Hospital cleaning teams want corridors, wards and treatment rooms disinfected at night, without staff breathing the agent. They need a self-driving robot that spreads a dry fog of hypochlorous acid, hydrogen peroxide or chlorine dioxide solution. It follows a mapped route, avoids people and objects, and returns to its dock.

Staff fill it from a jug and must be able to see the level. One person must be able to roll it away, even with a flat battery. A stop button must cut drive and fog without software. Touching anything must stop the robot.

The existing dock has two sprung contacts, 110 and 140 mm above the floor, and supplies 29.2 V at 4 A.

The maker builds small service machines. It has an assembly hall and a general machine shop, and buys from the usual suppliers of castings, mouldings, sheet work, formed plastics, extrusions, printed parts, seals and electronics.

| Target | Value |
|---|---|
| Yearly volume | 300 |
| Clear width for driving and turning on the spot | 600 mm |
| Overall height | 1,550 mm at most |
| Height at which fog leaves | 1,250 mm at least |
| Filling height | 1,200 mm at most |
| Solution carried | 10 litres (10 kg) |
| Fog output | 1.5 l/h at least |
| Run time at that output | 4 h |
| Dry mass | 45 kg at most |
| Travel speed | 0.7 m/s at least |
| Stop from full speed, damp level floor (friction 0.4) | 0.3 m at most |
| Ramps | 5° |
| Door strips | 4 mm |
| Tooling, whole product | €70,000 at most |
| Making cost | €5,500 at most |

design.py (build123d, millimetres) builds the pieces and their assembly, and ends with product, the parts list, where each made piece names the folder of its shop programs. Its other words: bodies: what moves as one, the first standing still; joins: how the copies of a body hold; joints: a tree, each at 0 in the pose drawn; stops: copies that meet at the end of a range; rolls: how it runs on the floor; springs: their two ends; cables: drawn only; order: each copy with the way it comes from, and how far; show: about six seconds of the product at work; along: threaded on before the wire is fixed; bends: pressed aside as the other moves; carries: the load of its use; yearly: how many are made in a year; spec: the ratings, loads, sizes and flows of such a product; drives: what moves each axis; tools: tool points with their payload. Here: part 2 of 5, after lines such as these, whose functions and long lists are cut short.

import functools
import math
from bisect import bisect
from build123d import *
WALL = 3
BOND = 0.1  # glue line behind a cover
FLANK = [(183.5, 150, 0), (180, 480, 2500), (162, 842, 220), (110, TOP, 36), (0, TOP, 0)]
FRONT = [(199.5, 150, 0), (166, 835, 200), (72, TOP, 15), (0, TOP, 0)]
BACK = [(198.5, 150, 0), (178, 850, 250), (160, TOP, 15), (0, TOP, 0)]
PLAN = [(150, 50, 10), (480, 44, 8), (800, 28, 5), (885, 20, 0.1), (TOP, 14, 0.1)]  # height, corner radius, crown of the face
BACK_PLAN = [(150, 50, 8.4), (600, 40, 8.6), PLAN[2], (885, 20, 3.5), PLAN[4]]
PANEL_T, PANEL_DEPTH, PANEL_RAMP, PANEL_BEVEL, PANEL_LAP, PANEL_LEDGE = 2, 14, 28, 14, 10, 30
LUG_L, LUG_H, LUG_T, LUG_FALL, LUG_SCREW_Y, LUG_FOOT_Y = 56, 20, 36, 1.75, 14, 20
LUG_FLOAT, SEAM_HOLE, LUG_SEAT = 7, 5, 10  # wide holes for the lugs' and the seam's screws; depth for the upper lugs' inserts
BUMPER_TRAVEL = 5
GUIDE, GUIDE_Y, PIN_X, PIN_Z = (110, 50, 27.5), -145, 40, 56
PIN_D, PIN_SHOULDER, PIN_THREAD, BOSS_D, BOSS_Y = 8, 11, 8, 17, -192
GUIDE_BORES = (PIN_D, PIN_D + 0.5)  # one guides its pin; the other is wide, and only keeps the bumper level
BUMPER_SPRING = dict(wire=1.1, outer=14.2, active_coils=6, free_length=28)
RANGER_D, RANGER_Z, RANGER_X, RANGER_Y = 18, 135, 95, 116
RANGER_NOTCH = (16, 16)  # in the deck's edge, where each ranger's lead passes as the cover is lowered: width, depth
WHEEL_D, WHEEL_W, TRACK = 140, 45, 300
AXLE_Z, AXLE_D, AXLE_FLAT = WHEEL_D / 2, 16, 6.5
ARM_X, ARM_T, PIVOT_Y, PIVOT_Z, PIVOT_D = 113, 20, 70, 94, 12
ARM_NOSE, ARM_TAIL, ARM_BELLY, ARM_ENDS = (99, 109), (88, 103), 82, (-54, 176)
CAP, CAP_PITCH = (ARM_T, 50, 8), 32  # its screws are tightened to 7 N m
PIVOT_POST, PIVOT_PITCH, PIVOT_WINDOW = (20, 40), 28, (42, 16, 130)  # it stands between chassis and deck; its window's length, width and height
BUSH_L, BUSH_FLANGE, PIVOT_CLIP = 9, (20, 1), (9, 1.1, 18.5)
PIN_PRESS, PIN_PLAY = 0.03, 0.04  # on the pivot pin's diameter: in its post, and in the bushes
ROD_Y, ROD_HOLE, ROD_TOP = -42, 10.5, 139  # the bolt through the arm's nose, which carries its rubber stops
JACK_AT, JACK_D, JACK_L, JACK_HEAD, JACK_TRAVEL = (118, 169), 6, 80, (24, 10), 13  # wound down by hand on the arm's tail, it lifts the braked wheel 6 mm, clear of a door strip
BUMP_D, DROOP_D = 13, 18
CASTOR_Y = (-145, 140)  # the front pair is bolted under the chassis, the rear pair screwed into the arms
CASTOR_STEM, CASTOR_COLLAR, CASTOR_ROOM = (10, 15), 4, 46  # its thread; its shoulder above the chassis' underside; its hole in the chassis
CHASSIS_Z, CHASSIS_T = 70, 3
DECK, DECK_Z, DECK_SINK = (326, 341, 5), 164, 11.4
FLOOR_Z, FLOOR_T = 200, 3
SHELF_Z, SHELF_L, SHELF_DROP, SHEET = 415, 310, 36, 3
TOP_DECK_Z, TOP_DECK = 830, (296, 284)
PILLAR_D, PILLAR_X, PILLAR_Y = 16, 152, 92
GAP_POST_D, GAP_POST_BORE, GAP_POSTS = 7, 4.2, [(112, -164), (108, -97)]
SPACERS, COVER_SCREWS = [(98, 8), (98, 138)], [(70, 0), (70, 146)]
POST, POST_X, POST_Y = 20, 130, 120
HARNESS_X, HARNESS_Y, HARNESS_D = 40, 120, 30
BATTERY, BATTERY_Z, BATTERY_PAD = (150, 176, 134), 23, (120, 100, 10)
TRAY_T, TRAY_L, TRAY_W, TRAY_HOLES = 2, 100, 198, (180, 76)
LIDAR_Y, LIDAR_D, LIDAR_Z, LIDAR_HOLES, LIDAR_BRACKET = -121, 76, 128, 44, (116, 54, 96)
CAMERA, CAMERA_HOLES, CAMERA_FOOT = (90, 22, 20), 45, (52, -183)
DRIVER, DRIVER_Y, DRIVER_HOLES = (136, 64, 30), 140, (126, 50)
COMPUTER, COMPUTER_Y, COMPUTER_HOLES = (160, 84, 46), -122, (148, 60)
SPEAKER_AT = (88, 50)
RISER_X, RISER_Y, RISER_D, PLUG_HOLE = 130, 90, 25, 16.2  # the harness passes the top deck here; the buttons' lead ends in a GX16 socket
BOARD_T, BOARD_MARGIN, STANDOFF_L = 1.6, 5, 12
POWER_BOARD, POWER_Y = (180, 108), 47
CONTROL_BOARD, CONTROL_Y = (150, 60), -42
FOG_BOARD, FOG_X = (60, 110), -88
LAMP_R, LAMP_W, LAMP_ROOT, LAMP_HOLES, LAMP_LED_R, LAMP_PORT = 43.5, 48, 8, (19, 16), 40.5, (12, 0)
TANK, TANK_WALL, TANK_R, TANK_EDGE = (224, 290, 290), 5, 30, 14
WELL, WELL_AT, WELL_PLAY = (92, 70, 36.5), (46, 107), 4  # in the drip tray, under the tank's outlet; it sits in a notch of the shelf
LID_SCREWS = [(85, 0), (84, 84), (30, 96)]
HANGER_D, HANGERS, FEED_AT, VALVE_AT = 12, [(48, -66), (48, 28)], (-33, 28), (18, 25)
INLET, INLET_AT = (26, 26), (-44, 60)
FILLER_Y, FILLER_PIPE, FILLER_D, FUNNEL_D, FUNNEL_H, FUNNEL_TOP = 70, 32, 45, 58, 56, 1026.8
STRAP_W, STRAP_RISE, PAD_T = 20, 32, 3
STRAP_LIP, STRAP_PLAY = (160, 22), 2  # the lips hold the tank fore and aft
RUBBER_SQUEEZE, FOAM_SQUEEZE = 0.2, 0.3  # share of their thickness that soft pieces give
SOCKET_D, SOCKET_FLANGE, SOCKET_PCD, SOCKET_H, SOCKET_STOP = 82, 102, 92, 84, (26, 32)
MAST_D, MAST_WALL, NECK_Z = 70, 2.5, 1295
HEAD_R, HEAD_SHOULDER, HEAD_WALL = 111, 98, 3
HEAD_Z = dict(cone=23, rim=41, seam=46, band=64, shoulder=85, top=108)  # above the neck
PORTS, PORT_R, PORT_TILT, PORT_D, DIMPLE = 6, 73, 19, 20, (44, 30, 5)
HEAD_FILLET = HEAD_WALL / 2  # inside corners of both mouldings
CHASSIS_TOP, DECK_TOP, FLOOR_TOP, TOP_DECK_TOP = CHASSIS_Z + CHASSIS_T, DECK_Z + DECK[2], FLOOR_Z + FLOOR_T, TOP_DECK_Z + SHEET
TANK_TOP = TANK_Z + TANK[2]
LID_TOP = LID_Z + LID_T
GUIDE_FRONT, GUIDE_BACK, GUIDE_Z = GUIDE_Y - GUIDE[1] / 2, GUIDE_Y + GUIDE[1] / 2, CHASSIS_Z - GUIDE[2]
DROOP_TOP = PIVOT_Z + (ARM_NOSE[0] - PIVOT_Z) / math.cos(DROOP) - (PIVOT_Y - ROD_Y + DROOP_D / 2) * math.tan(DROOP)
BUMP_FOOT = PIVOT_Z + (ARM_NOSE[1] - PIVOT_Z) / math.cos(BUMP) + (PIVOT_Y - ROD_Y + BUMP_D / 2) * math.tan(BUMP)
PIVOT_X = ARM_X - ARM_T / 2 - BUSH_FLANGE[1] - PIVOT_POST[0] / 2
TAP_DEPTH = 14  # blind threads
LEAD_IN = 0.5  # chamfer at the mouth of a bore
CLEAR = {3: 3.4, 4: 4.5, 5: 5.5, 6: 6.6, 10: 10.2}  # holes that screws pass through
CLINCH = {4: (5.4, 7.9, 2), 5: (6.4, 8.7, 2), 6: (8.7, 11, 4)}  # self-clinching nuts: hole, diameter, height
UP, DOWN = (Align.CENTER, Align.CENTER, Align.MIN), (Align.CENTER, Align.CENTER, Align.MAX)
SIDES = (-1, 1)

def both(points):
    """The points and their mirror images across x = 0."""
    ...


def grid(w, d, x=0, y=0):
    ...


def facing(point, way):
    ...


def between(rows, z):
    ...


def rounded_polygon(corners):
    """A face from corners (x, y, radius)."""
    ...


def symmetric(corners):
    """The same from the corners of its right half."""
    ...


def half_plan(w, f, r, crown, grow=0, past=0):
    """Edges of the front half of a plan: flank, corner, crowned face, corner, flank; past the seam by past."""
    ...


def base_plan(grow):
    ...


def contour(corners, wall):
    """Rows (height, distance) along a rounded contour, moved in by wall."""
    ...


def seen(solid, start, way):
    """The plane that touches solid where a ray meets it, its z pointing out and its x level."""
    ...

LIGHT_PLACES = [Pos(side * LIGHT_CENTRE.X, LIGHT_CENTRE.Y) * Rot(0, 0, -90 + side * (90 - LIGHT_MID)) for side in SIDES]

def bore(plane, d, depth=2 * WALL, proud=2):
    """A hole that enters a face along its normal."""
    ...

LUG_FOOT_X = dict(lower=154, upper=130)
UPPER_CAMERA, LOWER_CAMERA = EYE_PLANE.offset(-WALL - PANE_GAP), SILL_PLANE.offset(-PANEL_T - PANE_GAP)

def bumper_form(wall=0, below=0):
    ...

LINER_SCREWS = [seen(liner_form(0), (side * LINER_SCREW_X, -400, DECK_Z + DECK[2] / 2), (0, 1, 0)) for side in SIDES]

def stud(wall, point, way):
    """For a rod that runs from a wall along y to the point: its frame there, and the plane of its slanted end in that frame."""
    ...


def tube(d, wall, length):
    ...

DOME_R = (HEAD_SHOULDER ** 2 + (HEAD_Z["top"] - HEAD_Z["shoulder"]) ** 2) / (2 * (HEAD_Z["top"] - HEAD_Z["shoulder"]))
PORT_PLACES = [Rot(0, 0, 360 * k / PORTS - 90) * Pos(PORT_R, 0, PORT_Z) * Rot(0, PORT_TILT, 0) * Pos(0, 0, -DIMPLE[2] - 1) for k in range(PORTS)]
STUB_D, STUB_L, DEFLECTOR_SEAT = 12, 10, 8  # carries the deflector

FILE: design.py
@functools.cache
def cap_form(wall):
    """The cap as a solid, wall inside its skin, with a dimple for each nozzle."""
    z, top = HEAD_Z, HEAD_Z["top"] - wall
    shoulder = HEAD_SHOULDER - 0.65 * wall
    dome = lambda r: (r, top - (DOME_R - wall) + math.sqrt((DOME_R - wall) ** 2 - r * r))
    with BuildPart() as form:
        with BuildSketch(Plane.XZ) as section:
            with BuildLine():
                Polyline((0, top), (0, z["seam"] - wall / 5), (HEAD_R - wall, z["seam"] - wall / 5), (HEAD_R - wall - 0.25, z["band"] - 0.3 * wall), dome(shoulder))
                ThreePointArc(dome(shoulder), dome(PORT_R), (0, top))
            make_face()
            if wall:
                r, foot = STUB_D / 2, top - STUB_L
                Polygon((r - 1.6, foot), (r - 0.15, foot), (r, top + 1), (r - 1.75, top + 1), align=None, mode=Mode.SUBTRACT)
                fillet([v for v in section.vertices() if v.X > 1 and v.Y > z["seam"] and abs(v.Y - foot) > 1], HEAD_FILLET)  # band, shoulder and the stub's root
                with Locations((HEAD_R - wall, z["seam"])):  # the rim's chamfer clears the fillet of the bowl's lip
                    Polygon((-1, 0), (HEAD_FILLET, 0), (-1, HEAD_FILLET + 1), align=None)
        revolve(axis=Axis.Z)
        mouth, floor, depth = DIMPLE
        with Locations(*[place * Pos(0, 0, -wall) for place in PORT_PLACES]):
            Cone(floor / 2 + wall / 3, floor / 2 + wall / 3 + (mouth - floor) * 1.2, depth * 2.4, align=UP, mode=Mode.SUBTRACT)
        rims = form.edges(Select.LAST)
        floors, mouths = rims.filter_by(GeomType.CIRCLE).filter_by(lambda edge: edge.radius < mouth / 2), rims.filter_by(GeomType.BSPLINE)
        fillet(floors, HEAD_FILLET + wall)
        if wall:
            fillet(mouths, HEAD_FILLET)
    return form.part


def make_head_cap():
    with BuildPart() as cap:
        add(cap_form(0))
        add(cap_form(HEAD_WALL), mode=Mode.SUBTRACT)
        add([bore(Plane(place), PORT_D + 3) for place in PORT_PLACES], mode=Mode.SUBTRACT)
    return cap.part


def turned(section):
    """A round piece from its half section (radius, z)."""
    with BuildPart() as piece:
        with BuildSketch(Plane.XZ):
            Polygon(*section, align=None)
        revolve(axis=Axis.Z)
    return piece.part


def make_nozzle():
    r = PORT_D / 2
    return turned([(r, -6), (r + 1.15, -6), (r + 1.45, -5.7), (r + 1.45, 0), (r + 4, 0), (r + 4, 8.5), (r + 2.5, 10), (r, 10)])


def make_deflector():  # spreads the fog and sheds the large drops
    return turned([(0, -26), (1, -26), (24, -5), (24, 0), (STUB_D / 2 + 0.05, 0), (STUB_D / 2 + 0.05, -DEFLECTOR_SEAT), (0, -DEFLECTOR_SEAT)])


# ---------------------------------------------------------------- units as their data sheets draw them
SPEAKER_FRAME_W = 52  # frame's width, both ways
SPEAKER_FRAME_DEEP = 32  # depth behind the flange
SPEAKER_FRAME_CUT = 48  # cut-out
SPEAKER_FRAME_PITCH = 42  # between the screw holes, both ways
SPEAKER_FRAME_HOLE = 3.4  # screw hole
SPEAKER_FRAME_TRAY = 18  # basket depth
SPEAKER_FRAME_MAG = 40  # magnet diameter
SPEAKER_FRAME_MAG_T = 8  # magnet thickness
SPEAKER_FRAME_MAG_ID = 20  # magnet's hole
SPEAKER_FRAME_PLATE = 3  # thickness of each steel plate at the magnet


def make_speaker_frame_frame():
    a, b = SPEAKER_FRAME_CUT / 2 - 1.5, min(SPEAKER_FRAME_MAG / 2 + 3, SPEAKER_FRAME_CUT / 2 - 2)
    with BuildPart() as frame:
        with BuildSketch(Plane.XZ):  # 0.8 mm sheet, pressed to a bowl
            with BuildLine():
                Polyline((0, -SPEAKER_FRAME_TRAY), (b, -SPEAKER_FRAME_TRAY), (a + 0.9, 0), (a + 0.9, 0.8), (a, 0.8), (b - 0.9, -SPEAKER_FRAME_TRAY + 0.8), (0, -SPEAKER_FRAME_TRAY + 0.8), close=True)
            make_face()
        revolve(axis=Axis.Z)
        with PolarLocations((a + b) / 2, 4):
            with Locations((0, 0, -SPEAKER_FRAME_TRAY * 0.48)):
                Box(12, SPEAKER_FRAME_CUT * 0.42, SPEAKER_FRAME_TRAY * 0.5, mode=Mode.SUBTRACT)  # windows behind the cone
        with BuildSketch():
            with BuildSketch(mode=Mode.PRIVATE) as rounds:
                Circle(SPEAKER_FRAME_W / 2)
                with GridLocations(SPEAKER_FRAME_PITCH, SPEAKER_FRAME_PITCH, 2, 2):
                    Circle(SPEAKER_FRAME_HOLE)
            make_hull(rounds.sketch.edges())
            Circle(a, mode=Mode.SUBTRACT)
            with GridLocations(SPEAKER_FRAME_PITCH, SPEAKER_FRAME_PITCH, 2, 2):
                Circle(SPEAKER_FRAME_HOLE / 2, mode=Mode.SUBTRACT)
        extrude(amount=0.8)
        with Locations((0, 0, -SPEAKER_FRAME_TRAY), (0, 0, -SPEAKER_FRAME_TRAY - SPEAKER_FRAME_PLATE - SPEAKER_FRAME_MAG_T)):
            Cylinder(SPEAKER_FRAME_MAG / 2 - 1, SPEAKER_FRAME_PLATE, align=(Align.CENTER, Align.CENTER, Align.MAX))
        with Locations((0, 0, -SPEAKER_FRAME_TRAY)):
            Cylinder(SPEAKER_FRAME_MAG_ID / 2 - 2, SPEAKER_FRAME_DEEP - SPEAKER_FRAME_TRAY, align=(Align.CENTER, Align.CENTER, Align.MAX))  # the pole
    return frame.part


def make_speaker_frame_magnet():
    with BuildPart() as magnet:
        with Locations((0, 0, -SPEAKER_FRAME_TRAY - SPEAKER_FRAME_PLATE)):
            Cylinder(SPEAKER_FRAME_MAG / 2, SPEAKER_FRAME_MAG_T, align=(Align.CENTER, Align.CENTER, Align.MAX))
            Cylinder(SPEAKER_FRAME_MAG_ID / 2, SPEAKER_FRAME_MAG_T, align=(Align.CENTER, Align.CENTER, Align.MAX), mode=Mode.SUBTRACT)
        chamfer(magnet.edges().filter_by(GeomType.CIRCLE), 0.5)
    return magnet.part


def make_speaker_frame_cone():
    a, c, low, roll = SPEAKER_FRAME_CUT / 2 - 1.5, SPEAKER_FRAME_MAG_ID / 2 - 1.4, -SPEAKER_FRAME_TRAY + 2.5, 0.08 * SPEAKER_FRAME_W
    with BuildPart() as cone:
        with BuildSketch(Plane.XZ):  # edge, half-round roll, cone and dust cap: one curve drawn twice, 0.4 mm apart
            with BuildLine():
                for z in (0.8, 1.2):
                    Line((a + 1.5, z), (a - 0.5, z))
                    ThreePointArc((a - 0.5, z), (a - 0.5 - roll / 2, z + 0.35 * roll), (a - 0.5 - roll, z))
                    Line((a - 0.5 - roll, z), (c, low + z))
                    ThreePointArc((c, low + z), (c / 2, low + z + 0.26 * c), (0, low + z + 0.35 * c))
                Line((a + 1.5, 0.8), (a + 1.5, 1.2))
                Line((0, low + 0.35 * c + 0.8), (0, low + 0.35 * c + 1.2))
            make_face()
        revolve(axis=Axis.Z)
        with BuildSketch(Plane.XY.offset(0.8)):  # the card ring that holds the edge down
            Circle(SPEAKER_FRAME_W / 2 - 0.5)
            Circle(a + 0.5, mode=Mode.SUBTRACT)
            with GridLocations(SPEAKER_FRAME_PITCH, SPEAKER_FRAME_PITCH, 2, 2):
                Circle(SPEAKER_FRAME_HOLE, mode=Mode.SUBTRACT)
        extrude(amount=1.2)
    return cone.part


def make_speaker_frame_terminals():
    inner = SPEAKER_FRAME_MAG / 2 - 0.9
    long = min(SPEAKER_FRAME_CUT / 2 - 0.8, SPEAKER_FRAME_MAG / 2 + 8) - inner  # so that the tags pass the cut-out
    with BuildPart() as terminals:
        with Locations((0, -inner, -SPEAKER_FRAME_TRAY)):
            Box(10, 2.8, 1, align=(Align.CENTER, Align.MAX, Align.MAX))  # fibre board under the bowl's floor
        with Locations((-3, -inner, -SPEAKER_FRAME_TRAY - 1), (3, -inner, -SPEAKER_FRAME_TRAY - 1)):
            Box(2.4, long, 0.5, align=(Align.CENTER, Align.MAX, Align.MAX))
    return terminals.part


EMERGENCY_STOP_D = 16  # threaded body in the hole
EMERGENCY_STOP_COLLAR = 20  # collar diameter
EMERGENCY_STOP_COLLAR_H = 5  # collar height
EMERGENCY_STOP_HEAD = 30  # mushroom head diameter
EMERGENCY_STOP_HEAD_H = 14  # head height
EMERGENCY_STOP_RISE = 27  # head's top above the panel, without a key
EMERGENCY_STOP_TRAVEL = 4  # travel to the latch
EMERGENCY_STOP_KEY_D = 0  # lock barrel in the head, 0 for twist release
EMERGENCY_STOP_PANEL = 2  # panel thickness that it is drawn for
EMERGENCY_STOP_MAX_PANEL = 3.5  # thickest panel
EMERGENCY_STOP_NUT = 20  # fixing ring diameter
EMERGENCY_STOP_NUT_H = 4  # fixing ring height
EMERGENCY_STOP_DEEP = 28  # depth behind the panel's front, without solder tabs
EMERGENCY_STOP_BLOCK_W = 8.8  # width of one contact block
EMERGENCY_STOP_BLOCK_L = 17.8  # length of the contact blocks
EMERGENCY_STOP_BLOCKS = 2  # contact blocks side by side
EMERGENCY_STOP_SCREW = 0  # head of a terminal screw, turned from behind (0: solder tabs)
EMERGENCY_STOP_TERM_W = 2.8  # solder tab's width (0: screw terminals)
EMERGENCY_STOP_TERM_T = 0.5  # solder tab's thickness
EMERGENCY_STOP_TERM_L = 6  # solder tab's length


def make_emergency_stop_body():
    with BuildPart() as body:
        Cylinder(EMERGENCY_STOP_COLLAR / 2, EMERGENCY_STOP_COLLAR_H, align=(Align.CENTER, Align.CENTER, Align.MIN))
        fillet(body.edges().group_by(Axis.Z)[-1], 1.2)
        Cylinder(EMERGENCY_STOP_D / 2, EMERGENCY_STOP_MAX_PANEL + EMERGENCY_STOP_NUT_H + 2, rotation=(180, 0, 0), align=(Align.CENTER, Align.CENTER, Align.MIN))
        with Locations((0, 0, EMERGENCY_STOP_COLLAR_H)):
            Cylinder(0.41 * EMERGENCY_STOP_D + 0.15, 2 * EMERGENCY_STOP_TRAVEL + 2, mode=Mode.SUBTRACT)  # the head's stem slides here
    return body.part


def make_emergency_stop_head():
    with BuildPart() as head:
        with Locations((0, 0, EMERGENCY_STOP_RISE - EMERGENCY_STOP_HEAD_H / 2)):
            Cylinder(EMERGENCY_STOP_HEAD / 2, EMERGENCY_STOP_HEAD_H)
        fillet(head.edges().group_by(Axis.Z)[-1], 0.5 * EMERGENCY_STOP_HEAD_H)
        fillet(head.edges().group_by(Axis.Z)[0], 1.5)
        with Locations((0, 0, EMERGENCY_STOP_COLLAR_H - 0.8)):
            Cylinder(0.41 * EMERGENCY_STOP_D, EMERGENCY_STOP_RISE - EMERGENCY_STOP_COLLAR_H - 2, align=(Align.CENTER, Align.CENTER, Align.MIN))
        if EMERGENCY_STOP_KEY_D:
            with Locations((0, 0, EMERGENCY_STOP_RISE - 1)):
                Cylinder(EMERGENCY_STOP_KEY_D / 2, 5, align=(Align.CENTER, Align.CENTER, Align.MIN))
            with Locations((0, 0, EMERGENCY_STOP_RISE + 4)):
                Box(2, 0.55 * EMERGENCY_STOP_KEY_D, 6, mode=Mode.SUBTRACT)  # keyway
        else:
            with BuildSketch(Plane.XY.offset(EMERGENCY_STOP_RISE)):  # arrows that show the way to turn
                for a in (0, 120, 240):
                    SlotArc(CenterArc((0, 0), 0.19 * EMERGENCY_STOP_HEAD, a, 60), 0.035 * EMERGENCY_STOP_HEAD)
                    with Locations(Location((0.19 * EMERGENCY_STOP_HEAD * math.cos(math.radians(a)), 0.19 * EMERGENCY_STOP_HEAD * math.sin(math.radians(a)), 0), (0, 0, a + 30))):
                        RegularPolygon(0.07 * EMERGENCY_STOP_HEAD, 3)
            extrude(amount=-0.7, mode=Mode.SUBTRACT)
    return head.part


def make_emergency_stop_nut():
    with BuildPart() as nut:
        with Locations((0, 0, -EMERGENCY_STOP_PANEL - EMERGENCY_STOP_NUT_H / 2)):
            Cylinder(EMERGENCY_STOP_NUT / 2, EMERGENCY_STOP_NUT_H)
            with PolarLocations(EMERGENCY_STOP_NUT / 2, 12):
                Cylinder(0.05 * EMERGENCY_STOP_NUT, EMERGENCY_STOP_NUT_H, mode=Mode.SUBTRACT)
            Cylinder(EMERGENCY_STOP_D / 2, EMERGENCY_STOP_NUT_H, mode=Mode.SUBTRACT)
    return nut.part


def make_emergency_stop_contacts():
    top = -EMERGENCY_STOP_MAX_PANEL - EMERGENCY_STOP_NUT_H - 2
    with BuildPart() as contacts:
        with Locations((0, 0, top - 3)):
            Box(EMERGENCY_STOP_COLLAR, EMERGENCY_STOP_COLLAR, 6)  # coupling on the body's end
        fillet(contacts.edges().filter_by(Axis.Z), 2)
        with Locations((0, 0, (top - 6 - EMERGENCY_STOP_DEEP) / 2)):
            with GridLocations(EMERGENCY_STOP_BLOCK_W, 0, EMERGENCY_STOP_BLOCKS, 1):
                Box(EMERGENCY_STOP_BLOCK_W - 0.3, EMERGENCY_STOP_BLOCK_L, EMERGENCY_STOP_DEEP + top - 6)
        if EMERGENCY_STOP_SCREW:
            with GridLocations(EMERGENCY_STOP_BLOCK_W, EMERGENCY_STOP_BLOCK_L, EMERGENCY_STOP_BLOCKS, 2):
                with Locations((0, 0, 8 - EMERGENCY_STOP_DEEP)):
                    Box(4.5, 12, 4.5, mode=Mode.SUBTRACT)  # the wire goes in at the block's end
            with GridLocations(EMERGENCY_STOP_BLOCK_W, EMERGENCY_STOP_BLOCK_L - 10, EMERGENCY_STOP_BLOCKS, 2):
                with Locations((0, 0, -EMERGENCY_STOP_DEEP)):
                    Cylinder(EMERGENCY_STOP_SCREW / 2 + 0.5, 6, mode=Mode.SUBTRACT)
                with Locations((0, 0, 2.2 - EMERGENCY_STOP_DEEP)):
                    Cylinder(EMERGENCY_STOP_SCREW / 2, 2.4)  # terminal screw, sunk
                with Locations((0, 0, 1 - EMERGENCY_STOP_DEEP)):
                    Box(EMERGENCY_STOP_SCREW, 1, 1.6, mode=Mode.SUBTRACT)
        else:
            with Locations((0, 0, -EMERGENCY_STOP_DEEP - EMERGENCY_STOP_TERM_L / 2)):
                with GridLocations(EMERGENCY_STOP_BLOCK_W, EMERGENCY_STOP_BLOCK_L - 1.6 * EMERGENCY_STOP_TERM_W, EMERGENCY_STOP_BLOCKS, 2):
                    Box(EMERGENCY_STOP_TERM_W, EMERGENCY_STOP_TERM_T, EMERGENCY_STOP_TERM_L)
    return contacts.part


PANEL_PUSH_BUTTON_BARREL = 19  # barrel thread, major diameter
PANEL_PUSH_BUTTON_HEAD = 22  # head diameter
PANEL_PUSH_BUTTON_HEAD_H = 2  # head height
PANEL_PUSH_BUTTON_BUTTON = 14.5  # button diameter
PANEL_PUSH_BUTTON_RAISE = 0.3  # how far the button stands above the head
PANEL_PUSH_BUTTON_TRAVEL = 2.5  # button travel
PANEL_PUSH_BUTTON_THREAD_L = 16  # threaded length behind the panel's front
PANEL_PUSH_BUTTON_DEPTH = 30  # depth behind the panel's front, without the tabs
PANEL_PUSH_BUTTON_TABS = [[-4.75, 0], [0, 0], [4.75, 0]]  # tabs' places, x and y
PANEL_PUSH_BUTTON_TAB_L = 7  # tab length
PANEL_PUSH_BUTTON_NUT = 22  # nut across flats
PANEL_PUSH_BUTTON_PANEL = 2  # panel thickness for which the nut is drawn
PANEL_PUSH_BUTTON_RING = []  # diameter of the light ring, on lit sizes


def make_panel_push_button_body():
    with BuildPart() as body:
        with Locations((0, 0, PANEL_PUSH_BUTTON_HEAD_H / 2)):
            Cylinder(PANEL_PUSH_BUTTON_HEAD / 2, PANEL_PUSH_BUTTON_HEAD_H)
        chamfer(body.edges().sort_by(Axis.Z)[-1], 0.8)
        with Locations((0, 0, -PANEL_PUSH_BUTTON_THREAD_L / 2)):
            Cylinder(PANEL_PUSH_BUTTON_BARREL / 2, PANEL_PUSH_BUTTON_THREAD_L)
        with Locations((0, 0, -PANEL_PUSH_BUTTON_DEPTH / 2)):
            Cylinder(PANEL_PUSH_BUTTON_BARREL / 2 - 1, PANEL_PUSH_BUTTON_DEPTH)  # plastic switch block
        with Locations(*[(x, y, -PANEL_PUSH_BUTTON_DEPTH - PANEL_PUSH_BUTTON_TAB_L / 2) for x, y in PANEL_PUSH_BUTTON_TABS]):
            Box(0.5, 2.2 if PANEL_PUSH_BUTTON_BARREL < 14 else 2.8, PANEL_PUSH_BUTTON_TAB_L)
        with Locations(*[Location((x, y, -PANEL_PUSH_BUTTON_DEPTH - PANEL_PUSH_BUTTON_TAB_L + 2), (0, 90, 0)) for x, y in PANEL_PUSH_BUTTON_TABS]):
            Cylinder(0.6, 1, mode=Mode.SUBTRACT)
        for ring in PANEL_PUSH_BUTTON_RING:  # light ring round the button
            with Locations((0, 0, PANEL_PUSH_BUTTON_HEAD_H)):
                Cylinder(ring / 2, 0.5, mode=Mode.SUBTRACT)
        with Locations((0, 0, PANEL_PUSH_BUTTON_HEAD_H - 2.6 - PANEL_PUSH_BUTTON_TRAVEL)):
            Cylinder(PANEL_PUSH_BUTTON_BUTTON / 2 + 0.1, 9, align=(Align.CENTER, Align.CENTER, Align.MIN), mode=Mode.SUBTRACT)
    return body.part


def make_panel_push_button_button():
    with BuildPart() as button:
        with Locations((0, 0, PANEL_PUSH_BUTTON_HEAD_H - 2.5)):
            Cylinder(PANEL_PUSH_BUTTON_BUTTON / 2, 2.5 + PANEL_PUSH_BUTTON_RAISE, align=(Align.CENTER, Align.CENTER, Align.MIN))
        fillet(button.edges().sort_by(Axis.Z)[-1], 0.25)
    return button.part


def make_panel_push_button_nut():
    with BuildPart() as nut:
        with BuildSketch(Plane.XY.offset(-PANEL_PUSH_BUTTON_PANEL)):
            RegularPolygon(PANEL_PUSH_BUTTON_NUT / 2, 6, major_radius=False)
            Circle(PANEL_PUSH_BUTTON_BARREL / 2 + 0.04, mode=Mode.SUBTRACT)
        extrude(amount=-3)
    return nut.part


CIRCULAR_GX_RING = 7  # pins on the circle
CIRCULAR_GX_MID = 1  # pins in the middle, 0 or 1
CIRCULAR_GX_PC = 7.6  # pins' circle
CIRCULAR_GX_PIND = 1  # pin diameter
CIRCULAR_GX_THREAD = 16  # thread, pitch 1 mm
CIRCULAR_GX_FRONT = 11.5  # from the panel's back to the front end
CIRCULAR_GX_FLANGE = 19  # flange diameter
CIRCULAR_GX_FT = 2.5  # flange thickness
CIRCULAR_GX_REAR = 16  # diameter behind the flange
CIRCULAR_GX_BACK = 7.5  # from the panel's back to the insert's end
CIRCULAR_GX_CUP = 4.5  # length of the solder cups
CIRCULAR_GX_L = 23.5  # length overall
CIRCULAR_GX_INSIDE = 13.2  # bore for the plug
CIRCULAR_GX_NUT = 18  # nut across flats
CIRCULAR_GX_NUTT = 2  # nut thickness


def make_circular_gx_shell():
    with BuildPart() as shell:
        with BuildSketch(Plane.XY.offset(-CIRCULAR_GX_BACK)):
            Circle(CIRCULAR_GX_REAR / 2)
        extrude(amount=CIRCULAR_GX_BACK)
        with BuildSketch(Plane.XY.offset(-CIRCULAR_GX_FT)):
            Circle(CIRCULAR_GX_FLANGE / 2)
        extrude(amount=CIRCULAR_GX_FT)
        with BuildSketch():
            Circle(CIRCULAR_GX_THREAD / 2)
        extrude(amount=CIRCULAR_GX_FRONT)
        chamfer(shell.faces().sort_by(Axis.Z)[-1].edges(), 0.4)
        Cylinder(CIRCULAR_GX_INSIDE / 2, 3 * CIRCULAR_GX_L, mode=Mode.SUBTRACT)
        with Locations((0, CIRCULAR_GX_INSIDE / 2, 0)):  # the slot for the plug's key
            Box(2.2, 1.2, CIRCULAR_GX_FRONT + 1, align=(Align.CENTER, Align.CENTER, Align.MIN), mode=Mode.SUBTRACT)
    return shell.part


def make_circular_gx_insert():
    with BuildPart() as insert:
        with Locations((0, 0, -CIRCULAR_GX_BACK)):
            Cylinder(CIRCULAR_GX_INSIDE / 2 - 0.03, CIRCULAR_GX_BACK + 1, align=(Align.CENTER, Align.CENTER, Align.MIN))
        with PolarLocations(CIRCULAR_GX_PC / 2, CIRCULAR_GX_RING, start_angle=90 + 180 / CIRCULAR_GX_RING):
            Cylinder(CIRCULAR_GX_PIND / 2 + 0.03, 3 * CIRCULAR_GX_L, mode=Mode.SUBTRACT)
        if CIRCULAR_GX_MID:
            Cylinder(CIRCULAR_GX_PIND / 2 + 0.03, 3 * CIRCULAR_GX_L, mode=Mode.SUBTRACT)
    return insert.part


def make_circular_gx_pins():
    with BuildPart() as pins:
        with BuildSketch(Plane.XY.offset(-CIRCULAR_GX_BACK - CIRCULAR_GX_CUP)) as ends:
            with PolarLocations(CIRCULAR_GX_PC / 2, CIRCULAR_GX_RING, start_angle=90 + 180 / CIRCULAR_GX_RING):
                Circle(CIRCULAR_GX_PIND / 2)
            if CIRCULAR_GX_MID:
                Circle(CIRCULAR_GX_PIND / 2)
        extrude(amount=CIRCULAR_GX_L - 2)
        chamfer(pins.faces().group_by(Axis.Z)[-1].edges(), 0.2 * CIRCULAR_GX_PIND)
        with BuildSketch(Plane.XY.offset(-CIRCULAR_GX_BACK - CIRCULAR_GX_CUP)):  # hollow ends for the solder
            with PolarLocations(CIRCULAR_GX_PC / 2, CIRCULAR_GX_RING, start_angle=90 + 180 / CIRCULAR_GX_RING):
                Circle(0.32 * CIRCULAR_GX_PIND)
            if CIRCULAR_GX_MID:
                Circle(0.32 * CIRCULAR_GX_PIND)
        extrude(amount=CIRCULAR_GX_CUP - 0.5, mode=Mode.SUBTRACT)
    return pins.part


def make_circular_gx_nut():
    with BuildPart() as nut:
        with BuildSketch(Plane.XY.offset(2)):
            RegularPolygon(CIRCULAR_GX_NUT / 2, 6, major_radius=False)
            Circle(CIRCULAR_GX_THREAD / 2 + 0.04, mode=Mode.SUBTRACT)
        extrude(amount=CIRCULAR_GX_NUTT)
    return nut.part


CIRCULAR_GX_PLUG_RING = 7  # contacts on the circle
CIRCULAR_GX_PLUG_MID = 1  # contacts in the middle, 0 or 1
CIRCULAR_GX_PLUG_PC = 7.6  # contacts' circle
CIRCULAR_GX_PLUG_PIND = 1  # pin diameter of the socket
CIRCULAR_GX_PLUG_THREAD = 16  # ring thread, pitch 1 mm
CIRCULAR_GX_PLUG_RINGD = 19  # ring diameter
CIRCULAR_GX_PLUG_RINGZ = 3.5  # from the front end to the ring
CIRCULAR_GX_PLUG_STOP = 10.5  # from the front end to the socket's end, plugged in
CIRCULAR_GX_PLUG_SLEEVE = 12.9  # diameter that enters the socket
CIRCULAR_GX_PLUG_BODY = 17  # body diameter
CIRCULAR_GX_PLUG_L = 39  # length without cable
CIRCULAR_GX_PLUG_CABLE = 7  # thickest cable


def make_circular_gx_plug_body():
    back = CIRCULAR_GX_PLUG_STOP + 3.7
    with BuildPart() as body:
        Cylinder(CIRCULAR_GX_PLUG_SLEEVE / 2, back, align=(Align.CENTER, Align.CENTER, Align.MIN))
        with Locations((0, 0, CIRCULAR_GX_PLUG_STOP + 0.2)):  # keeps the ring on
            Cylinder(CIRCULAR_GX_PLUG_SLEEVE / 2 + 0.7, 1.3, align=(Align.CENTER, Align.CENTER, Align.MIN))
        with Locations((0, CIRCULAR_GX_PLUG_SLEEVE / 2 - 0.2, 0)):  # the key
            Box(1.8, 0.9, CIRCULAR_GX_PLUG_STOP, align=(Align.CENTER, Align.CENTER, Align.MIN))
        with BuildSketch(Plane.XZ):
            Polygon((0, back), (CIRCULAR_GX_PLUG_BODY / 2, back), (CIRCULAR_GX_PLUG_BODY / 2, CIRCULAR_GX_PLUG_L - 11), (CIRCULAR_GX_PLUG_CABLE / 2 + 2, CIRCULAR_GX_PLUG_L - 8), (CIRCULAR_GX_PLUG_CABLE / 2 + 2, CIRCULAR_GX_PLUG_L), (0, CIRCULAR_GX_PLUG_L), align=None)
        revolve(axis=Axis.Z)
        with Locations((0, 0, CIRCULAR_GX_PLUG_L - 3.5)):  # the cable clamp: two ears, drawn together by two screws
            Box(CIRCULAR_GX_PLUG_BODY, 5, 5)
            Box(CIRCULAR_GX_PLUG_BODY + 1, 1.2, 8, mode=Mode.SUBTRACT)
        with Locations(*[Location((s * (CIRCULAR_GX_PLUG_BODY / 2 - 1.6), -2.5, CIRCULAR_GX_PLUG_L - 3.5), (90, 0, 0)) for s in (-1, 1)]):
            Cylinder(1.5, 1.2, align=(Align.CENTER, Align.CENTER, Align.MIN))
        with Locations(*[(s * (CIRCULAR_GX_PLUG_BODY / 2 - 1.6), -3.7, CIRCULAR_GX_PLUG_L - 3.5) for s in (-1, 1)]):
            Box(3, 1.2, 0.6, mode=Mode.SUBTRACT)
        Cylinder(CIRCULAR_GX_PLUG_CABLE / 2, 3 * CIRCULAR_GX_PLUG_L, mode=Mode.SUBTRACT)
        Cylinder(CIRCULAR_GX_PLUG_SLEEVE / 2 - 0.7, back, align=(Align.CENTER, Align.CENTER, Align.MIN), mode=Mode.SUBTRACT)
    return body.part


def make_circular_gx_plug_ring():
    with BuildPart() as ring:
        with BuildSketch(Plane.XY.offset(CIRCULAR_GX_PLUG_RINGZ)):
            Circle(CIRCULAR_GX_PLUG_RINGD / 2)
            with PolarLocations(CIRCULAR_GX_PLUG_RINGD / 2, 30):  # the grip
                Rectangle(0.7, 0.8, mode=Mode.SUBTRACT)
        extrude(amount=CIRCULAR_GX_PLUG_STOP + 3.6 - CIRCULAR_GX_PLUG_RINGZ)
        Cylinder(CIRCULAR_GX_PLUG_THREAD / 2 + 0.04, CIRCULAR_GX_PLUG_STOP + 1.6, align=(Align.CENTER, Align.CENTER, Align.MIN), mode=Mode.SUBTRACT)
        Cylinder(CIRCULAR_GX_PLUG_SLEEVE / 2 + 0.1, 3 * CIRCULAR_GX_PLUG_L, mode=Mode.SUBTRACT)
    return ring.part


def make_circular_gx_plug_insert():
    with BuildPart() as insert:
        with BuildSketch(Plane.XY.offset(0.4)):
            Circle(CIRCULAR_GX_PLUG_SLEEVE / 2 - 0.73)
            with PolarLocations(CIRCULAR_GX_PLUG_PC / 2, CIRCULAR_GX_PLUG_RING, start_angle=90 + 180 / CIRCULAR_GX_PLUG_RING):
                Circle(CIRCULAR_GX_PLUG_PIND / 2 + 0.38, mode=Mode.SUBTRACT)
            if CIRCULAR_GX_PLUG_MID:
                Circle(CIRCULAR_GX_PLUG_PIND / 2 + 0.38, mode=Mode.SUBTRACT)
        extrude(amount=CIRCULAR_GX_PLUG_STOP + 2)
    return insert.part


def make_circular_gx_plug_contacts():
    with BuildPart() as contacts:
        for size, mode, depth in ((CIRCULAR_GX_PLUG_PIND / 2 + 0.35, Mode.ADD, CIRCULAR_GX_PLUG_STOP + 2), (CIRCULAR_GX_PLUG_PIND / 2 + 0.03, Mode.SUBTRACT, CIRCULAR_GX_PLUG_STOP)):
            with BuildSketch(Plane.XY.offset(0.6)):
                with PolarLocations(CIRCULAR_GX_PLUG_PC / 2, CIRCULAR_GX_PLUG_RING, start_angle=90 + 180 / CIRCULAR_GX_PLUG_RING):
                    Circle(size)
                if CIRCULAR_GX_PLUG_MID:
                    Circle(size)
            extrude(amount=depth, mode=mode)
    return contacts.part


DC_PANEL_SOCKET_PIN = 2.45  # centre pin
DC_PANEL_SOCKET_MOUTH = 6.3  # opening for the plug
DC_PANEL_SOCKET_FLANGE = 13.8  # flange diameter
DC_PANEL_SOCKET_FLANGE_H = 2  # flange height
DC_PANEL_SOCKET_NECK = 12  # major diameter of the neck's thread
DC_PANEL_SOCKET_FLATS = 11  # across the neck's two flats
DC_PANEL_SOCKET_LEN = 14  # neck length behind the panel's front
DC_PANEL_SOCKET_DEEP = 10  # depth that the plug enters
DC_PANEL_SOCKET_NUT = 14  # nut, across flats
DC_PANEL_SOCKET_NUT_H = 4.3  # nut height
DC_PANEL_SOCKET_TAGS = [[0, 0], [0, -4], [0, 4]]  # solder tags, as [x, y]: centre pin, sleeve, switch
DC_PANEL_SOCKET_TAG = [2.2, 0.4, 4.5]  # tag: width, thickness, length


def make_dc_panel_socket_body():  # takes a barrel plug 5.5 x 2.5
    with BuildPart() as body:
        Cylinder(DC_PANEL_SOCKET_NECK / 2, DC_PANEL_SOCKET_LEN, align=DOWN)
        Box(DC_PANEL_SOCKET_NECK, DC_PANEL_SOCKET_FLATS, 2 * DC_PANEL_SOCKET_LEN, mode=Mode.INTERSECT)
        Cylinder(DC_PANEL_SOCKET_FLANGE / 2, DC_PANEL_SOCKET_FLANGE_H, align=UP)
        chamfer(body.edges().group_by(Axis.Z)[-1], 0.5)
        with Locations((0, 0, DC_PANEL_SOCKET_FLANGE_H)):
            Cylinder(DC_PANEL_SOCKET_MOUTH / 2, DC_PANEL_SOCKET_DEEP, align=DOWN, mode=Mode.SUBTRACT)
    return body.part


def make_dc_panel_socket_metal():
    wide, thick, long = DC_PANEL_SOCKET_TAG
    with BuildPart() as metal:
        with Locations((0, 0, DC_PANEL_SOCKET_FLANGE_H - DC_PANEL_SOCKET_DEEP)):
            Cylinder(DC_PANEL_SOCKET_PIN / 2, DC_PANEL_SOCKET_DEEP - 1, align=UP)
        fillet(metal.edges().group_by(Axis.Z)[-1], 0.3 * DC_PANEL_SOCKET_PIN)
        for x, y in DC_PANEL_SOCKET_TAGS:
            with Locations((x, y, -DC_PANEL_SOCKET_LEN - long / 2)):
                Box(wide, thick, long)
            with Locations(Location((x, y, -DC_PANEL_SOCKET_LEN - 0.65 * long), (90, 0, 0))):
                Cylinder(0.28 * wide, 2, mode=Mode.SUBTRACT)  # wire eye
    return metal.part


# ---------------------------------------------------------------- chassis and running gear
FRONT_CASTORS, REAR_CASTORS = (both([(ARM_X, y)]) for y in CASTOR_Y)
CASTOR_D, CASTOR_PLATE, CASTOR_HOLES, CASTOR_TRAIL = 50, 60, 48, 15
CASTOR_BOLTS = [point for x, y in FRONT_CASTORS for point in grid(CASTOR_HOLES, CASTOR_HOLES, x, y)]
PIVOT_BOLTS = grid(2 * PIVOT_X, PIVOT_PITCH, 0, PIVOT_Y)
RODS, JACKS = both([(ARM_X, ROD_Y)]), both([JACK_AT])
GUIDE_HOLES = (52, 34)
GUIDE_BOLTS = [point for side in SIDES for point in grid(*GUIDE_HOLES, 0, side * GUIDE_Y)]
PILLARS = grid(2 * PILLAR_X, 2 * PILLAR_Y)
POSTS = grid(2 * POST_X, 2 * POST_Y)

DRIVER_BOLTS = grid(*DRIVER_HOLES, 0, DRIVER_Y)
CHASSIS_NUTS = {4: DRIVER_BOLTS + both([CAMERA_FOOT]), 5: grid(*TRAY_HOLES), 6: CASTOR_BOLTS + RODS}
STUD, STANDOFF_D = (4, 38), 4.2
ARM_FOOT = AXLE_Z - AXLE_FLAT + 0.5  # the cap bears on the axle's flat, not on the arm
BUSH_D, ROD_HOLE_Y = PIVOT_D + 2, ROD_Y - 0.8
CASTOR_SEAT, CASTOR_TAP = CHASSIS_Z + CASTOR_COLLAR, CASTOR_STEM[1] + 3


def chamfered_bore(d):
    CounterSinkHole(d / 2, d / 2 + LEAD_IN, counter_sink_angle=90)


def holed(outline, holes, thickness):
    """A flat plate on z = 0; holes: (points, diameter)."""
    with BuildPart() as plate:
        extrude(outline, thickness, dir=(0, 0, 1))
        for points, d in holes:
            with Locations(*points):
                Hole(d / 2)
    return plate.part


def nut_holes(nuts):
    return [(points, CLINCH[m][0]) for m, points in nuts.items()]


def make_chassis_plate():
    wheel, arm, lead = TRACK / 2 - WHEEL_W / 2 - 3.5, ARM_X - ARM_T / 2 - 2, ARM_X - ARM_T / 2 - 11
    bay = [(200, -76, 0), (wheel, -76, 3), (wheel, -31, 2), (arm, -31, 3), (arm, -14, 2), (lead, -14, 4), (lead, 12, 4), (arm, 12, 2), (arm, 48, 3), (wheel, 48, 2), (wheel, 75, 3), (200, 75, 0)]
    with BuildSketch() as outline:
        add(base_plan(-4))
        RectangleRounded(BATTERY[0] + 4, BATTERY[1] + 2, 2, mode=Mode.SUBTRACT)
        add([rounded_polygon([(side * x, y, r) for x, y, r in bay]) for side in SIDES], mode=Mode.SUBTRACT)
    holes = [*nut_holes(CHASSIS_NUTS), (PIVOT_BOLTS + PILLARS, CLEAR[5]), (GUIDE_BOLTS, STUD[0]), (REAR_CASTORS, CASTOR_ROOM)]
    return holed(outline.sketch, holes, CHASSIS_T)


def folded(path, thickness, length, radius):
    """Sheet along a path (x, z) of its middle, length long in y, with bends of that inner radius."""
    with BuildPart() as sheet:
        with BuildSketch(Plane.XZ):
            with BuildLine():
                FilletPolyline(path, radius=radius + thickness / 2)
            trace(line_width=thickness)
        extrude(amount=length / 2, both=True)
    return sheet.part


def hat(inner, span, low, high, thickness, length):
    """A trough with its floor's top at low and its two flanges' tops at high."""
    x, t = inner / 2 + thickness / 2, thickness / 2
    return folded([(-span / 2, high - t), (-x, high - t), (-x, low - t), (x, low - t), (x, high - t), (span / 2, high - t)], thickness, length, thickness)


def make_battery_tray():
    with BuildPart() as tray:
        add(hat(BATTERY[0] + 4, TRAY_W, BATTERY_Z, CHASSIS_Z, TRAY_T, TRAY_L))
        with BuildSketch(Plane.XY.offset(CHASSIS_Z)):
            with Locations(*grid(*TRAY_HOLES)):
                Circle(CLEAR[5] / 2)
            with GridLocations(TRAY_W, 0, 2, 1):  # room for the motors' leads
                RectangleRounded(14, 30, 4)
        extrude(amount=-TRAY_T, mode=Mode.SUBTRACT)
    return tray.part


def make_battery_pad():  # squeezed between the battery and the deck
    with BuildPart() as pad:
        with BuildSketch():
            RectangleRounded(*BATTERY_PAD[:2], 6)
        extrude(amount=BATTERY_PAD[2])
    return pad.part


def arm_outline():
    """Drawn in y and z."""
    (front, rear), axle, castor = ARM_ENDS, CAP[1] / 2 + 1, [CASTOR_Y[1] + side * (ARM_T / 2 + 2) for side in SIDES]
    underside = [(front, ARM_NOSE[0], 2), (-axle, ARM_NOSE[0], 6), (-axle, ARM_FOOT, 1), (axle + 2, ARM_FOOT, 6), (axle + 20, ARM_BELLY, 12), (castor[0], ARM_BELLY, 6), (castor[0], CASTOR_SEAT, 1),
                 (castor[1], CASTOR_SEAT, 1), (castor[1], ARM_TAIL[0], 6), (rear, ARM_TAIL[0], 2)]
    top = [(rear, ARM_TAIL[1], 2), (castor[1], ARM_TAIL[1], 30), (PIVOT_Y + 20, ARM_NOSE[1], 60), (front, ARM_NOSE[1], 2)]
    with BuildSketch() as outline:
        add(rounded_polygon(underside + top))
        with Locations((0, AXLE_Z - 10)):
            SlotCenterToCenter(20, AXLE_D + 0.04, rotation=90, mode=Mode.SUBTRACT)
        with Locations((8, PIVOT_Z)):
            SlotOverall(48, 13, mode=Mode.SUBTRACT)
    return outline.face()


def make_swing_arm():
    with BuildPart() as arm:
        extrude(Plane.YZ * arm_outline(), ARM_T / 2, both=True)
        with Locations(*[facing((side * ARM_T / 2, PIVOT_Y, PIVOT_Z), (side, 0, 0)) for side in SIDES]):
            chamfered_bore(BUSH_D)  # H7, for two flanged bushes
        with Locations((0, ROD_HOLE_Y, ARM_NOSE[1])):
            Hole(ROD_HOLE / 2, 12)
        with Locations(*[facing((0, side * CAP_PITCH / 2, ARM_FOOT), (0, 0, -1)) for side in SIDES]):
            Hole(3, TAP_DEPTH)
        with Locations(facing((0, CASTOR_Y[1], CASTOR_SEAT), (0, 0, -1))):
            Hole(CASTOR_STEM[0] / 2, CASTOR_TAP)
    return arm.part


def make_axle_cap():
    with BuildSketch() as outline:
        RectangleRounded(*CAP[:2], 3)
    return holed(outline.sketch, [([(0, side * CAP_PITCH / 2) for side in SIDES], CLEAR[6])], CAP[2])


def pivot_post_outline():
    """Drawn in y and z."""
    length, width, height = PIVOT_WINDOW
    with BuildSketch() as outline:
        with Locations((0, CHASSIS_TOP)):
            RectangleRounded(PIVOT_POST[1], DECK_Z - CHASSIS_TOP, 1, align=(Align.CENTER, Align.MIN))
        with Locations((0, height)):
            SlotOverall(length, width, rotation=90, mode=Mode.SUBTRACT)
    return outline.face()


PIVOT_TAPS = [Plane((0, side * PIVOT_PITCH / 2, z), z_dir=(0, 0, out)) for z, out in ((CHASSIS_TOP, -1), (DECK_Z, 1)) for side in SIDES]


def make_pivot_post():
    with BuildPart() as post:
        extrude(Plane.YZ * pivot_post_outline(), PIVOT_POST[0] / 2, both=True)
        with Locations(*[facing((side * PIVOT_POST[0] / 2, 0, PIVOT_Z), (side, 0, 0)) for side in SIDES]):
            chamfered_bore(PIVOT_D)  # H7
        with Locations(*[plane.location for plane in PIVOT_TAPS]):
            Hole(2.5, TAP_DEPTH)
    return post.part


PIVOT_STACK = PIVOT_POST[0] + ARM_T + 2 * BUSH_FLANGE[1]
PIVOT_GROOVE = (-PIVOT_STACK - 0.1, -PIVOT_STACK - 0.2 - PIVOT_CLIP[1])


def make_pivot_pin():  # pressed into its post up to the head; its groove takes a DIN 6799 clip of 9
    seat, r, groove, (near, far) = (PIVOT_D + PIN_PRESS) / 2, (PIVOT_D - PIN_PLAY) / 2, PIVOT_CLIP[0] / 2, PIVOT_GROOVE
    return turned([(0, 2), (7.5, 2), (8, 1.5), (8, 0), (seat, 0), (seat, 1 - PIVOT_POST[0]), (r, -PIVOT_POST[0]), (r, near), (groove, near), (groove, far), (r, far), (r, far - 1.5),
                   (r - LEAD_IN, far - 2), (0, far - 2)])


def make_bump_stop():  # stretched over its bolt
    return tube(BUMP_D, 3.75, ROD_TOP - BUMP_FOOT)


def make_droop_stop():
    return tube(DROOP_D, 6, DROOP_TOP - CHASSIS_TOP)


def make_base_pillar():
    with BuildPart() as pillar:
        Cylinder(PILLAR_D / 2, DECK_Z - CHASSIS_TOP, align=UP)
        chamfer(pillar.edges().filter_by(GeomType.CIRCLE), 0.5)
        with Locations(facing((0, 0, 0), (0, 0, -1)), (0, 0, DECK_Z - CHASSIS_TOP)):
            Hole(2.5, TAP_DEPTH)
    return pillar.part


def make_body_spacer():
    with BuildPart() as spacer:
        add(tube(PILLAR_D, (PILLAR_D - CLEAR[6]) / 2, FLOOR_Z - DECK_TOP))
        chamfer(spacer.edges().filter_by(GeomType.CIRCLE).filter_by(lambda e: e.radius > 5), 0.5)
    return spacer.part


def make_gap_post():
    with BuildPart() as post:
        add(tube(GAP_POST_D, (GAP_POST_D - GAP_POST_BORE) / 2, FLOOR_Z - DECK_TOP))
        chamfer(post.edges().filter_by(GeomType.CIRCLE).filter_by(lambda e: e.radius > 3), 0.3)
    return post.part


LAMP_POSTS = [tuple((place * Pos(LAMP_HOLES[0], side * LAMP_HOLES[1] / 2)).position)[:2] for place in LIGHT_PLACES for side in SIDES]
BRACKET_BOLTS = grid(LIDAR_BRACKET[2], 36, 0, LIDAR_Y)
HARNESS = both([(HARNESS_X, HARNESS_Y)])
DECK_M4, DECK_NUTS = both(GAP_POSTS + COVER_SCREWS) + BRACKET_BOLTS, {6: both(SPACERS) + JACKS}


LINER_SEATS = [Plane(Pos(0, 0, -DECK_Z) * plane.offset(-PANEL_T - BOND).location) for plane in LINER_SCREWS]  # in the deck's edge
LINER_TAP = 7.5


def deck_ear(side):
    """It reaches into the corner behind the liner's slanted wall."""
    seat, front = LINER_SEATS[1].offset(-2 * BOND), -DECK[1] / 2
    (x0, y0, _), (x1, y1, _) = (seat.from_local_coords((run, 0, 0)) for run in (-6, 2))
    return rounded_polygon([(side * x, y, r) for x, y, r in [(x0, front + 4, 0), (x0, y0, 0), (x1, y1, 0), (x1 + 8, y1 + 1.5, 2), (x1 + 8, front + 4, 0)]])


def make_base_deck():
    width, depth = RANGER_NOTCH
    with BuildSketch() as outline:
        RectangleRounded(*DECK[:2], 32)
        add([deck_ear(side) for side in SIDES])
        with Locations(*JACKS):
            Circle(CLINCH[JACK_D][1])
        with Locations(*both([(RANGER_X, DECK[1] / 2)]), *[Location((x, y, 0), (0, 0, 90)) for x, y in both([(DECK[0] / 2, RANGER_Y)])]):
            SlotOverall(2 * depth, width, rotation=90, mode=Mode.SUBTRACT)
    holes = [([(0, LIDAR_Y)], LIDAR_D + 4), (HARNESS, HARNESS_D), *nut_holes(DECK_NUTS), (LAMP_POSTS, STANDOFF_D), (DECK_M4, 4)]
    with BuildPart() as deck:
        add(holed(outline.sketch, holes, DECK[2]))
        with Locations(*[(x, y, DECK[2]) for x, y in PILLARS + PIVOT_BOLTS]):
            CounterSinkHole(CLEAR[5] / 2, DECK_SINK / 2, counter_sink_angle=90)
        add([bore(seat, 3, LINER_TAP) for seat in LINER_SEATS], mode=Mode.SUBTRACT)
    return deck.part


def make_lidar_bracket():
    with BuildPart() as bracket:
        add(hat(LIDAR_D - 6, LIDAR_BRACKET[0], LIDAR_Z, DECK_Z, TRAY_T, LIDAR_BRACKET[1] + 6))
        with Locations(*[(x, y, LIDAR_Z) for x, y in grid(LIDAR_HOLES, LIDAR_HOLES)]):
            Hole(CLEAR[3] / 2, TRAY_T)
        with Locations(*[(x, y - LIDAR_Y, DECK_Z) for x, y in BRACKET_BOLTS]):
            Hole(CLEAR[4] / 2, TRAY_T)
    return bracket.part


def camera_sheet(camera, path, width, bolts):
    """Sheet that lies on a camera's back and goes on along a path (y, z) to its foot."""
    back = camera.offset(-CAMERA[2] - TRAY_T / 2)
    tip = back.origin + back.y_dir * 9
    with BuildPart() as mount:
        add(folded([(tip.Y, tip.Z), *path], TRAY_T, width, TRAY_T), rotation=(0, 0, 90))
        add([bore(back.shift_origin(back.origin + Vector(side * CAMERA_HOLES / 2, 0, 0)), CLEAR[3], 2) for side in SIDES], mode=Mode.SUBTRACT)
        with Locations(*[(x, y, path[-1][1] + TRAY_T / 2) for x, y in bolts]):
            Hole(CLEAR[4] / 2, TRAY_T)
    return mount.part


def make_camera_bracket():
    knee, z = LOWER_CAMERA.from_local_coords((0, -9, -CAMERA[2] - TRAY_T / 2)), CHASSIS_TOP + TRAY_T / 2
    return camera_sheet(LOWER_CAMERA, [(knee.Y, knee.Z), (knee.Y, z), (CAMERA_FOOT[1] - 6.5, z)], 2 * CAMERA_FOOT[0] + 14, both([CAMERA_FOOT]))


def make_bumper_guide():
    with BuildPart() as guide:
        Box(*GUIDE, align=UP)
        for side, d in zip(SIDES, GUIDE_BORES):
            with Locations(facing((side * PIN_X, -GUIDE[1] / 2, PIN_Z - GUIDE_Z), (0, -1, 0))):
                chamfered_bore(d)
        with Locations(*grid(*GUIDE_HOLES)):
            Hole(CLEAR[4] / 2)
    return guide.part


BUMPER_GROOVE, PIN_RELIEF = (GUIDE_BACK - BOSS_Y, GUIDE_BACK - BOSS_Y + 0.8), 1.6
TOMMY_D, TOMMY_Z = 3, 8


def make_bumper_pin():  # M6 at its tip, tightened by a tommy bar; its groove takes a DIN 6799 clip of 6
    r, shoulder, (near, far) = PIN_D / 2 - 0.08, GUIDE_FRONT - BUMPER_TRAVEL - BOSS_Y, BUMPER_GROOVE
    with BuildPart() as pin:
        add(turned([(0, -PIN_THREAD), (2.3, -PIN_THREAD), (3, 0.7 - PIN_THREAD), (3, -PIN_RELIEF), (2.3, -PIN_RELIEF), (2.3, 0), (PIN_SHOULDER / 2, 0), (PIN_SHOULDER / 2, shoulder), (r, shoulder),
                    (r, near), (3, near), (3, far), (r, far), (r, far + 1.7), (r - 0.5, far + 2.2), (0, far + 2.2)]))
        with Locations(facing((0, 0, TOMMY_Z), (0, 1, 0))):
            Hole(TOMMY_D / 2)
    return pin.part


def make_bumper_spring():
    return tube(BUMPER_SPRING["outer"], BUMPER_SPRING["wire"], GUIDE_FRONT - BOSS_Y)


BOSSES = [stud(seen(bumper_form(WALL + BOND), (side * PIN_X, -400, PIN_Z), (0, 1, 0)), (side * PIN_X, BOSS_Y, PIN_Z), 1) for side in SIDES]
BOSS_SEAT = 9


def make_bumper_boss():  # the bumper is bonded on while its pins stand in their guide, which lines them up
    with BuildPart() as boss:
        Cylinder(BOSS_D / 2, 40, align=DOWN)
        split(bisect_by=BOSSES[0][1], keep=Keep.BOTTOM)
        Hole(3.5, BOSS_SEAT)
    return boss.part


# ---------------------------------------------------------------- body frame
def board_holes(size, x=0, y=0):
    w, d = (side - 2 * BOARD_MARGIN for side in size)
    return grid(w, d, x, y) + [(x, y + side * d / 2) for side in SIDES if w > 120]


FLOOR_STANDOFFS = board_holes(POWER_BOARD, 0, POWER_Y) + board_holes(CONTROL_BOARD, 0, CONTROL_Y)
FOG_STANDOFFS = board_holes(FOG_BOARD, FOG_X)
COMPUTER_BOLTS = grid(*COMPUTER_HOLES, 0, COMPUTER_Y)
LUG_BOLTS = {level: both([(x, LUG_FOOT_Y)]) for level, x in LUG_FOOT_X.items()}
SPEAKER_BOLTS = grid(SPEAKER_FRAME_PITCH, SPEAKER_FRAME_PITCH, *SPEAKER_AT)
SOCKET_BOLTS = grid(SOCKET_PCD / math.sqrt(2), SOCKET_PCD / math.sqrt(2))
MOUNT_BOLTS = both([(34, -104)])
RISER_HOLES, PLUG_AT = [(-RISER_X, RISER_Y), (RISER_X, -RISER_Y)], (RISER_X, RISER_Y)
FLOOR_NUTS, TOP_DECK_NUTS = {4: COMPUTER_BOLTS, 5: LUG_BOLTS["lower"]}, {4: SOCKET_BOLTS + MOUNT_BOLTS}
SHELF_SCREW_Z = SHELF_Z - 22
STRAP_Z = TANK_TOP + PAD_T * (1 - FOAM_SQUEEZE)
STRAP_SCREW_Z = STRAP_Z + 22


def make_body_floor():
    plans = [half_plan(between(contour(FLANK, 0), FLOOR_TOP)[0], between(contour(face, 0), FLOOR_TOP)[0], *between(plan, FLOOR_TOP), -WALL - 1.5) for face, plan in ((FRONT, PLAN), (BACK, BACK_PLAN))]
    outline = Face(Wire([*plans[0], *[e.rotate(Axis.Z, 180) for e in plans[1]]]))
    holes = [(HARNESS, HARNESS_D), (both(SPACERS), CLEAR[6]), (POSTS, CLEAR[5]), (both(GAP_POSTS), CLEAR[4]), (FLOOR_STANDOFFS, STANDOFF_D), *nut_holes(FLOOR_NUTS)]
    return holed(outline, holes, FLOOR_T)


def post_section():
    """Slot profile 20 x 20, slot 6."""
    h = POST / 2
    slot = [(h, -3), (h - 1.8, -3), (h - 1.8, -5.8), (h - 3.2, -5.8), (h - 6, -3), (h - 6, 3), (h - 3.2, 5.8), (h - 1.8, 5.8), (h - 1.8, 3), (h, 3), (h, h - 1), (h - 1, h)]
    return [(x * c - y * s, x * s + y * c) for c, s in ((1, 0), (0, 1), (-1, 0), (0, -1)) for x, y in [(h, 1 - h), *slot]]


def make_frame_post():
    with BuildPart() as post:
        with BuildSketch():
            Polygon(*post_section(), align=None)
        extrude(amount=TOP_DECK_Z - FLOOR_TOP)
        with Locations(facing((0, 0, 0), (0, 0, -1)), (0, 0, TOP_DECK_Z - FLOOR_TOP)):
            Hole(2.5, TAP_DEPTH)
        with Locations(facing((0, 0, SHELF_SCREW_Z - FLOOR_TOP), (1, 0, 0))):  # tapped through the core: it sets the shelf's height
            Hole(2.5)
    return post.part


def make_tank_shelf():
    x, z = POST_X - POST / 2 - SHEET / 2, SHELF_Z - SHEET / 2
    with BuildPart() as shelf:
        add(folded([(-x, SHELF_Z - SHELF_DROP), (-x, z), (x, z), (x, SHELF_Z - SHELF_DROP)], SHEET, SHELF_L, SHEET + 1))
        with Locations(*[facing((0, side * POST_Y, SHELF_SCREW_Z), (1, 0, 0)) for side in SIDES]):
            Hole(CLEAR[5] / 2)
        with BuildSketch(Plane.XY.offset(SHELF_Z)):  # open to the back, for the tray's well
            with Locations((WELL_AT[0], WELL_AT[1] - WELL[1] / 2 - WELL_PLAY)):
                RectangleRounded(WELL[0] + 2 * WELL_PLAY, SHELF_L / 2, 10, align=(Align.CENTER, Align.MIN))
        extrude(amount=-SHEET, mode=Mode.SUBTRACT)
    return shelf.part


def make_tank_strap():
    x, z = POST_X - POST / 2 - SHEET / 2, SHEET / 2
    with BuildPart() as strap:
        add(folded([(-x, STRAP_RISE), (-x, z), (x, z), (x, STRAP_RISE)], SHEET, STRAP_W, SHEET + 1))
        lip = TANK[1] / 2 + STRAP_PLAY + z - POST_Y
        add(folded([(0, z), (lip, z), (lip, -STRAP_LIP[1])], SHEET, STRAP_LIP[0], SHEET + 1), rotation=(0, 0, 90))
        with Locations(facing((0, 0, STRAP_SCREW_Z - STRAP_Z), (1, 0, 0))):
            Hole(CLEAR[5] / 2)
    return strap.part


def make_strap_pad():
    with BuildPart() as pad:
        with BuildSketch():
            RectangleRounded(TANK[0] - 2 * TANK_R, STRAP_W, 2)
        extrude(amount=PAD_T)
    return pad.part


def make_top_deck():
    w, d = TOP_DECK[0] / 2, TOP_DECK[1] / 2
    with BuildSketch() as outline:
        add(symmetric([(56, -118, 6), (70, -d + 6, 6), (w, -d + 6, 12), (w, d + 6, 12)]))
        with Locations((0, FILLER_Y + d / 2)):  # open to the back, where the tank slides out with its filler and its leads
            SlotCenterToCenter(d, FILLER_PIPE + 4, rotation=90, mode=Mode.SUBTRACT)
        fillet(outline.vertices().group_by(Axis.Y)[-1].sort_by_distance((0, d, 0))[:2], 6)
    holes = [([(0, 0)], MAST_D + 4), ([SPEAKER_AT], SPEAKER_FRAME_CUT), (RISER_HOLES, RISER_D), ([PLUG_AT], PLUG_HOLE), (POSTS, CLEAR[5]), (LUG_BOLTS["upper"], LUG_FLOAT),
             (FOG_STANDOFFS, STANDOFF_D), (SPEAKER_BOLTS, 3), *nut_holes(TOP_DECK_NUTS)]
    return holed(outline.sketch, holes, SHEET)


def make_camera_mount():
    knee, z, y = UPPER_CAMERA.from_local_coords((0, -CAMERA[1] / 2 - 1, -CAMERA[2] - TRAY_T / 2)), TOP_DECK_TOP + TRAY_T / 2, MOUNT_BOLTS[0][1]
    return camera_sheet(UPPER_CAMERA, [(knee.Y, knee.Z), (y - 17, z), (y + 9, z)], CAMERA[0], MOUNT_BOLTS)


def board(size):
    with BuildSketch() as outline:
        RectangleRounded(*size, 3)
    return holed(outline.sketch, [(board_holes(size), 3.2)], BOARD_T)


def make_power_board():
    return board(POWER_BOARD)


def make_control_board():
    return board(CONTROL_BOARD)


def make_fog_board():
    return board(FOG_BOARD)


def make_lamp_board():
    with BuildSketch() as outline:
        Circle(LAMP_R)
        with Locations((LAMP_ROOT, 0)):
            Rectangle(LAMP_R, LAMP_W, align=(Align.MIN, Align.CENTER), mode=Mode.INTERSECT)
    return holed(outline.sketch, [([(LAMP_HOLES[0], side * LAMP_HOLES[1] / 2) for side in SIDES], 3.2)], BOARD_T)


# ---------------------------------------------------------------- fog unit
LID_BOLTS = both(LID_SCREWS + [(x, -y) for x, y in LID_SCREWS if y])
HANGER_AT = both(HANGERS)
BLOWER_FOOT = Pos(*INLET_AT, LID_TOP) * Rot(0, 0, 180)
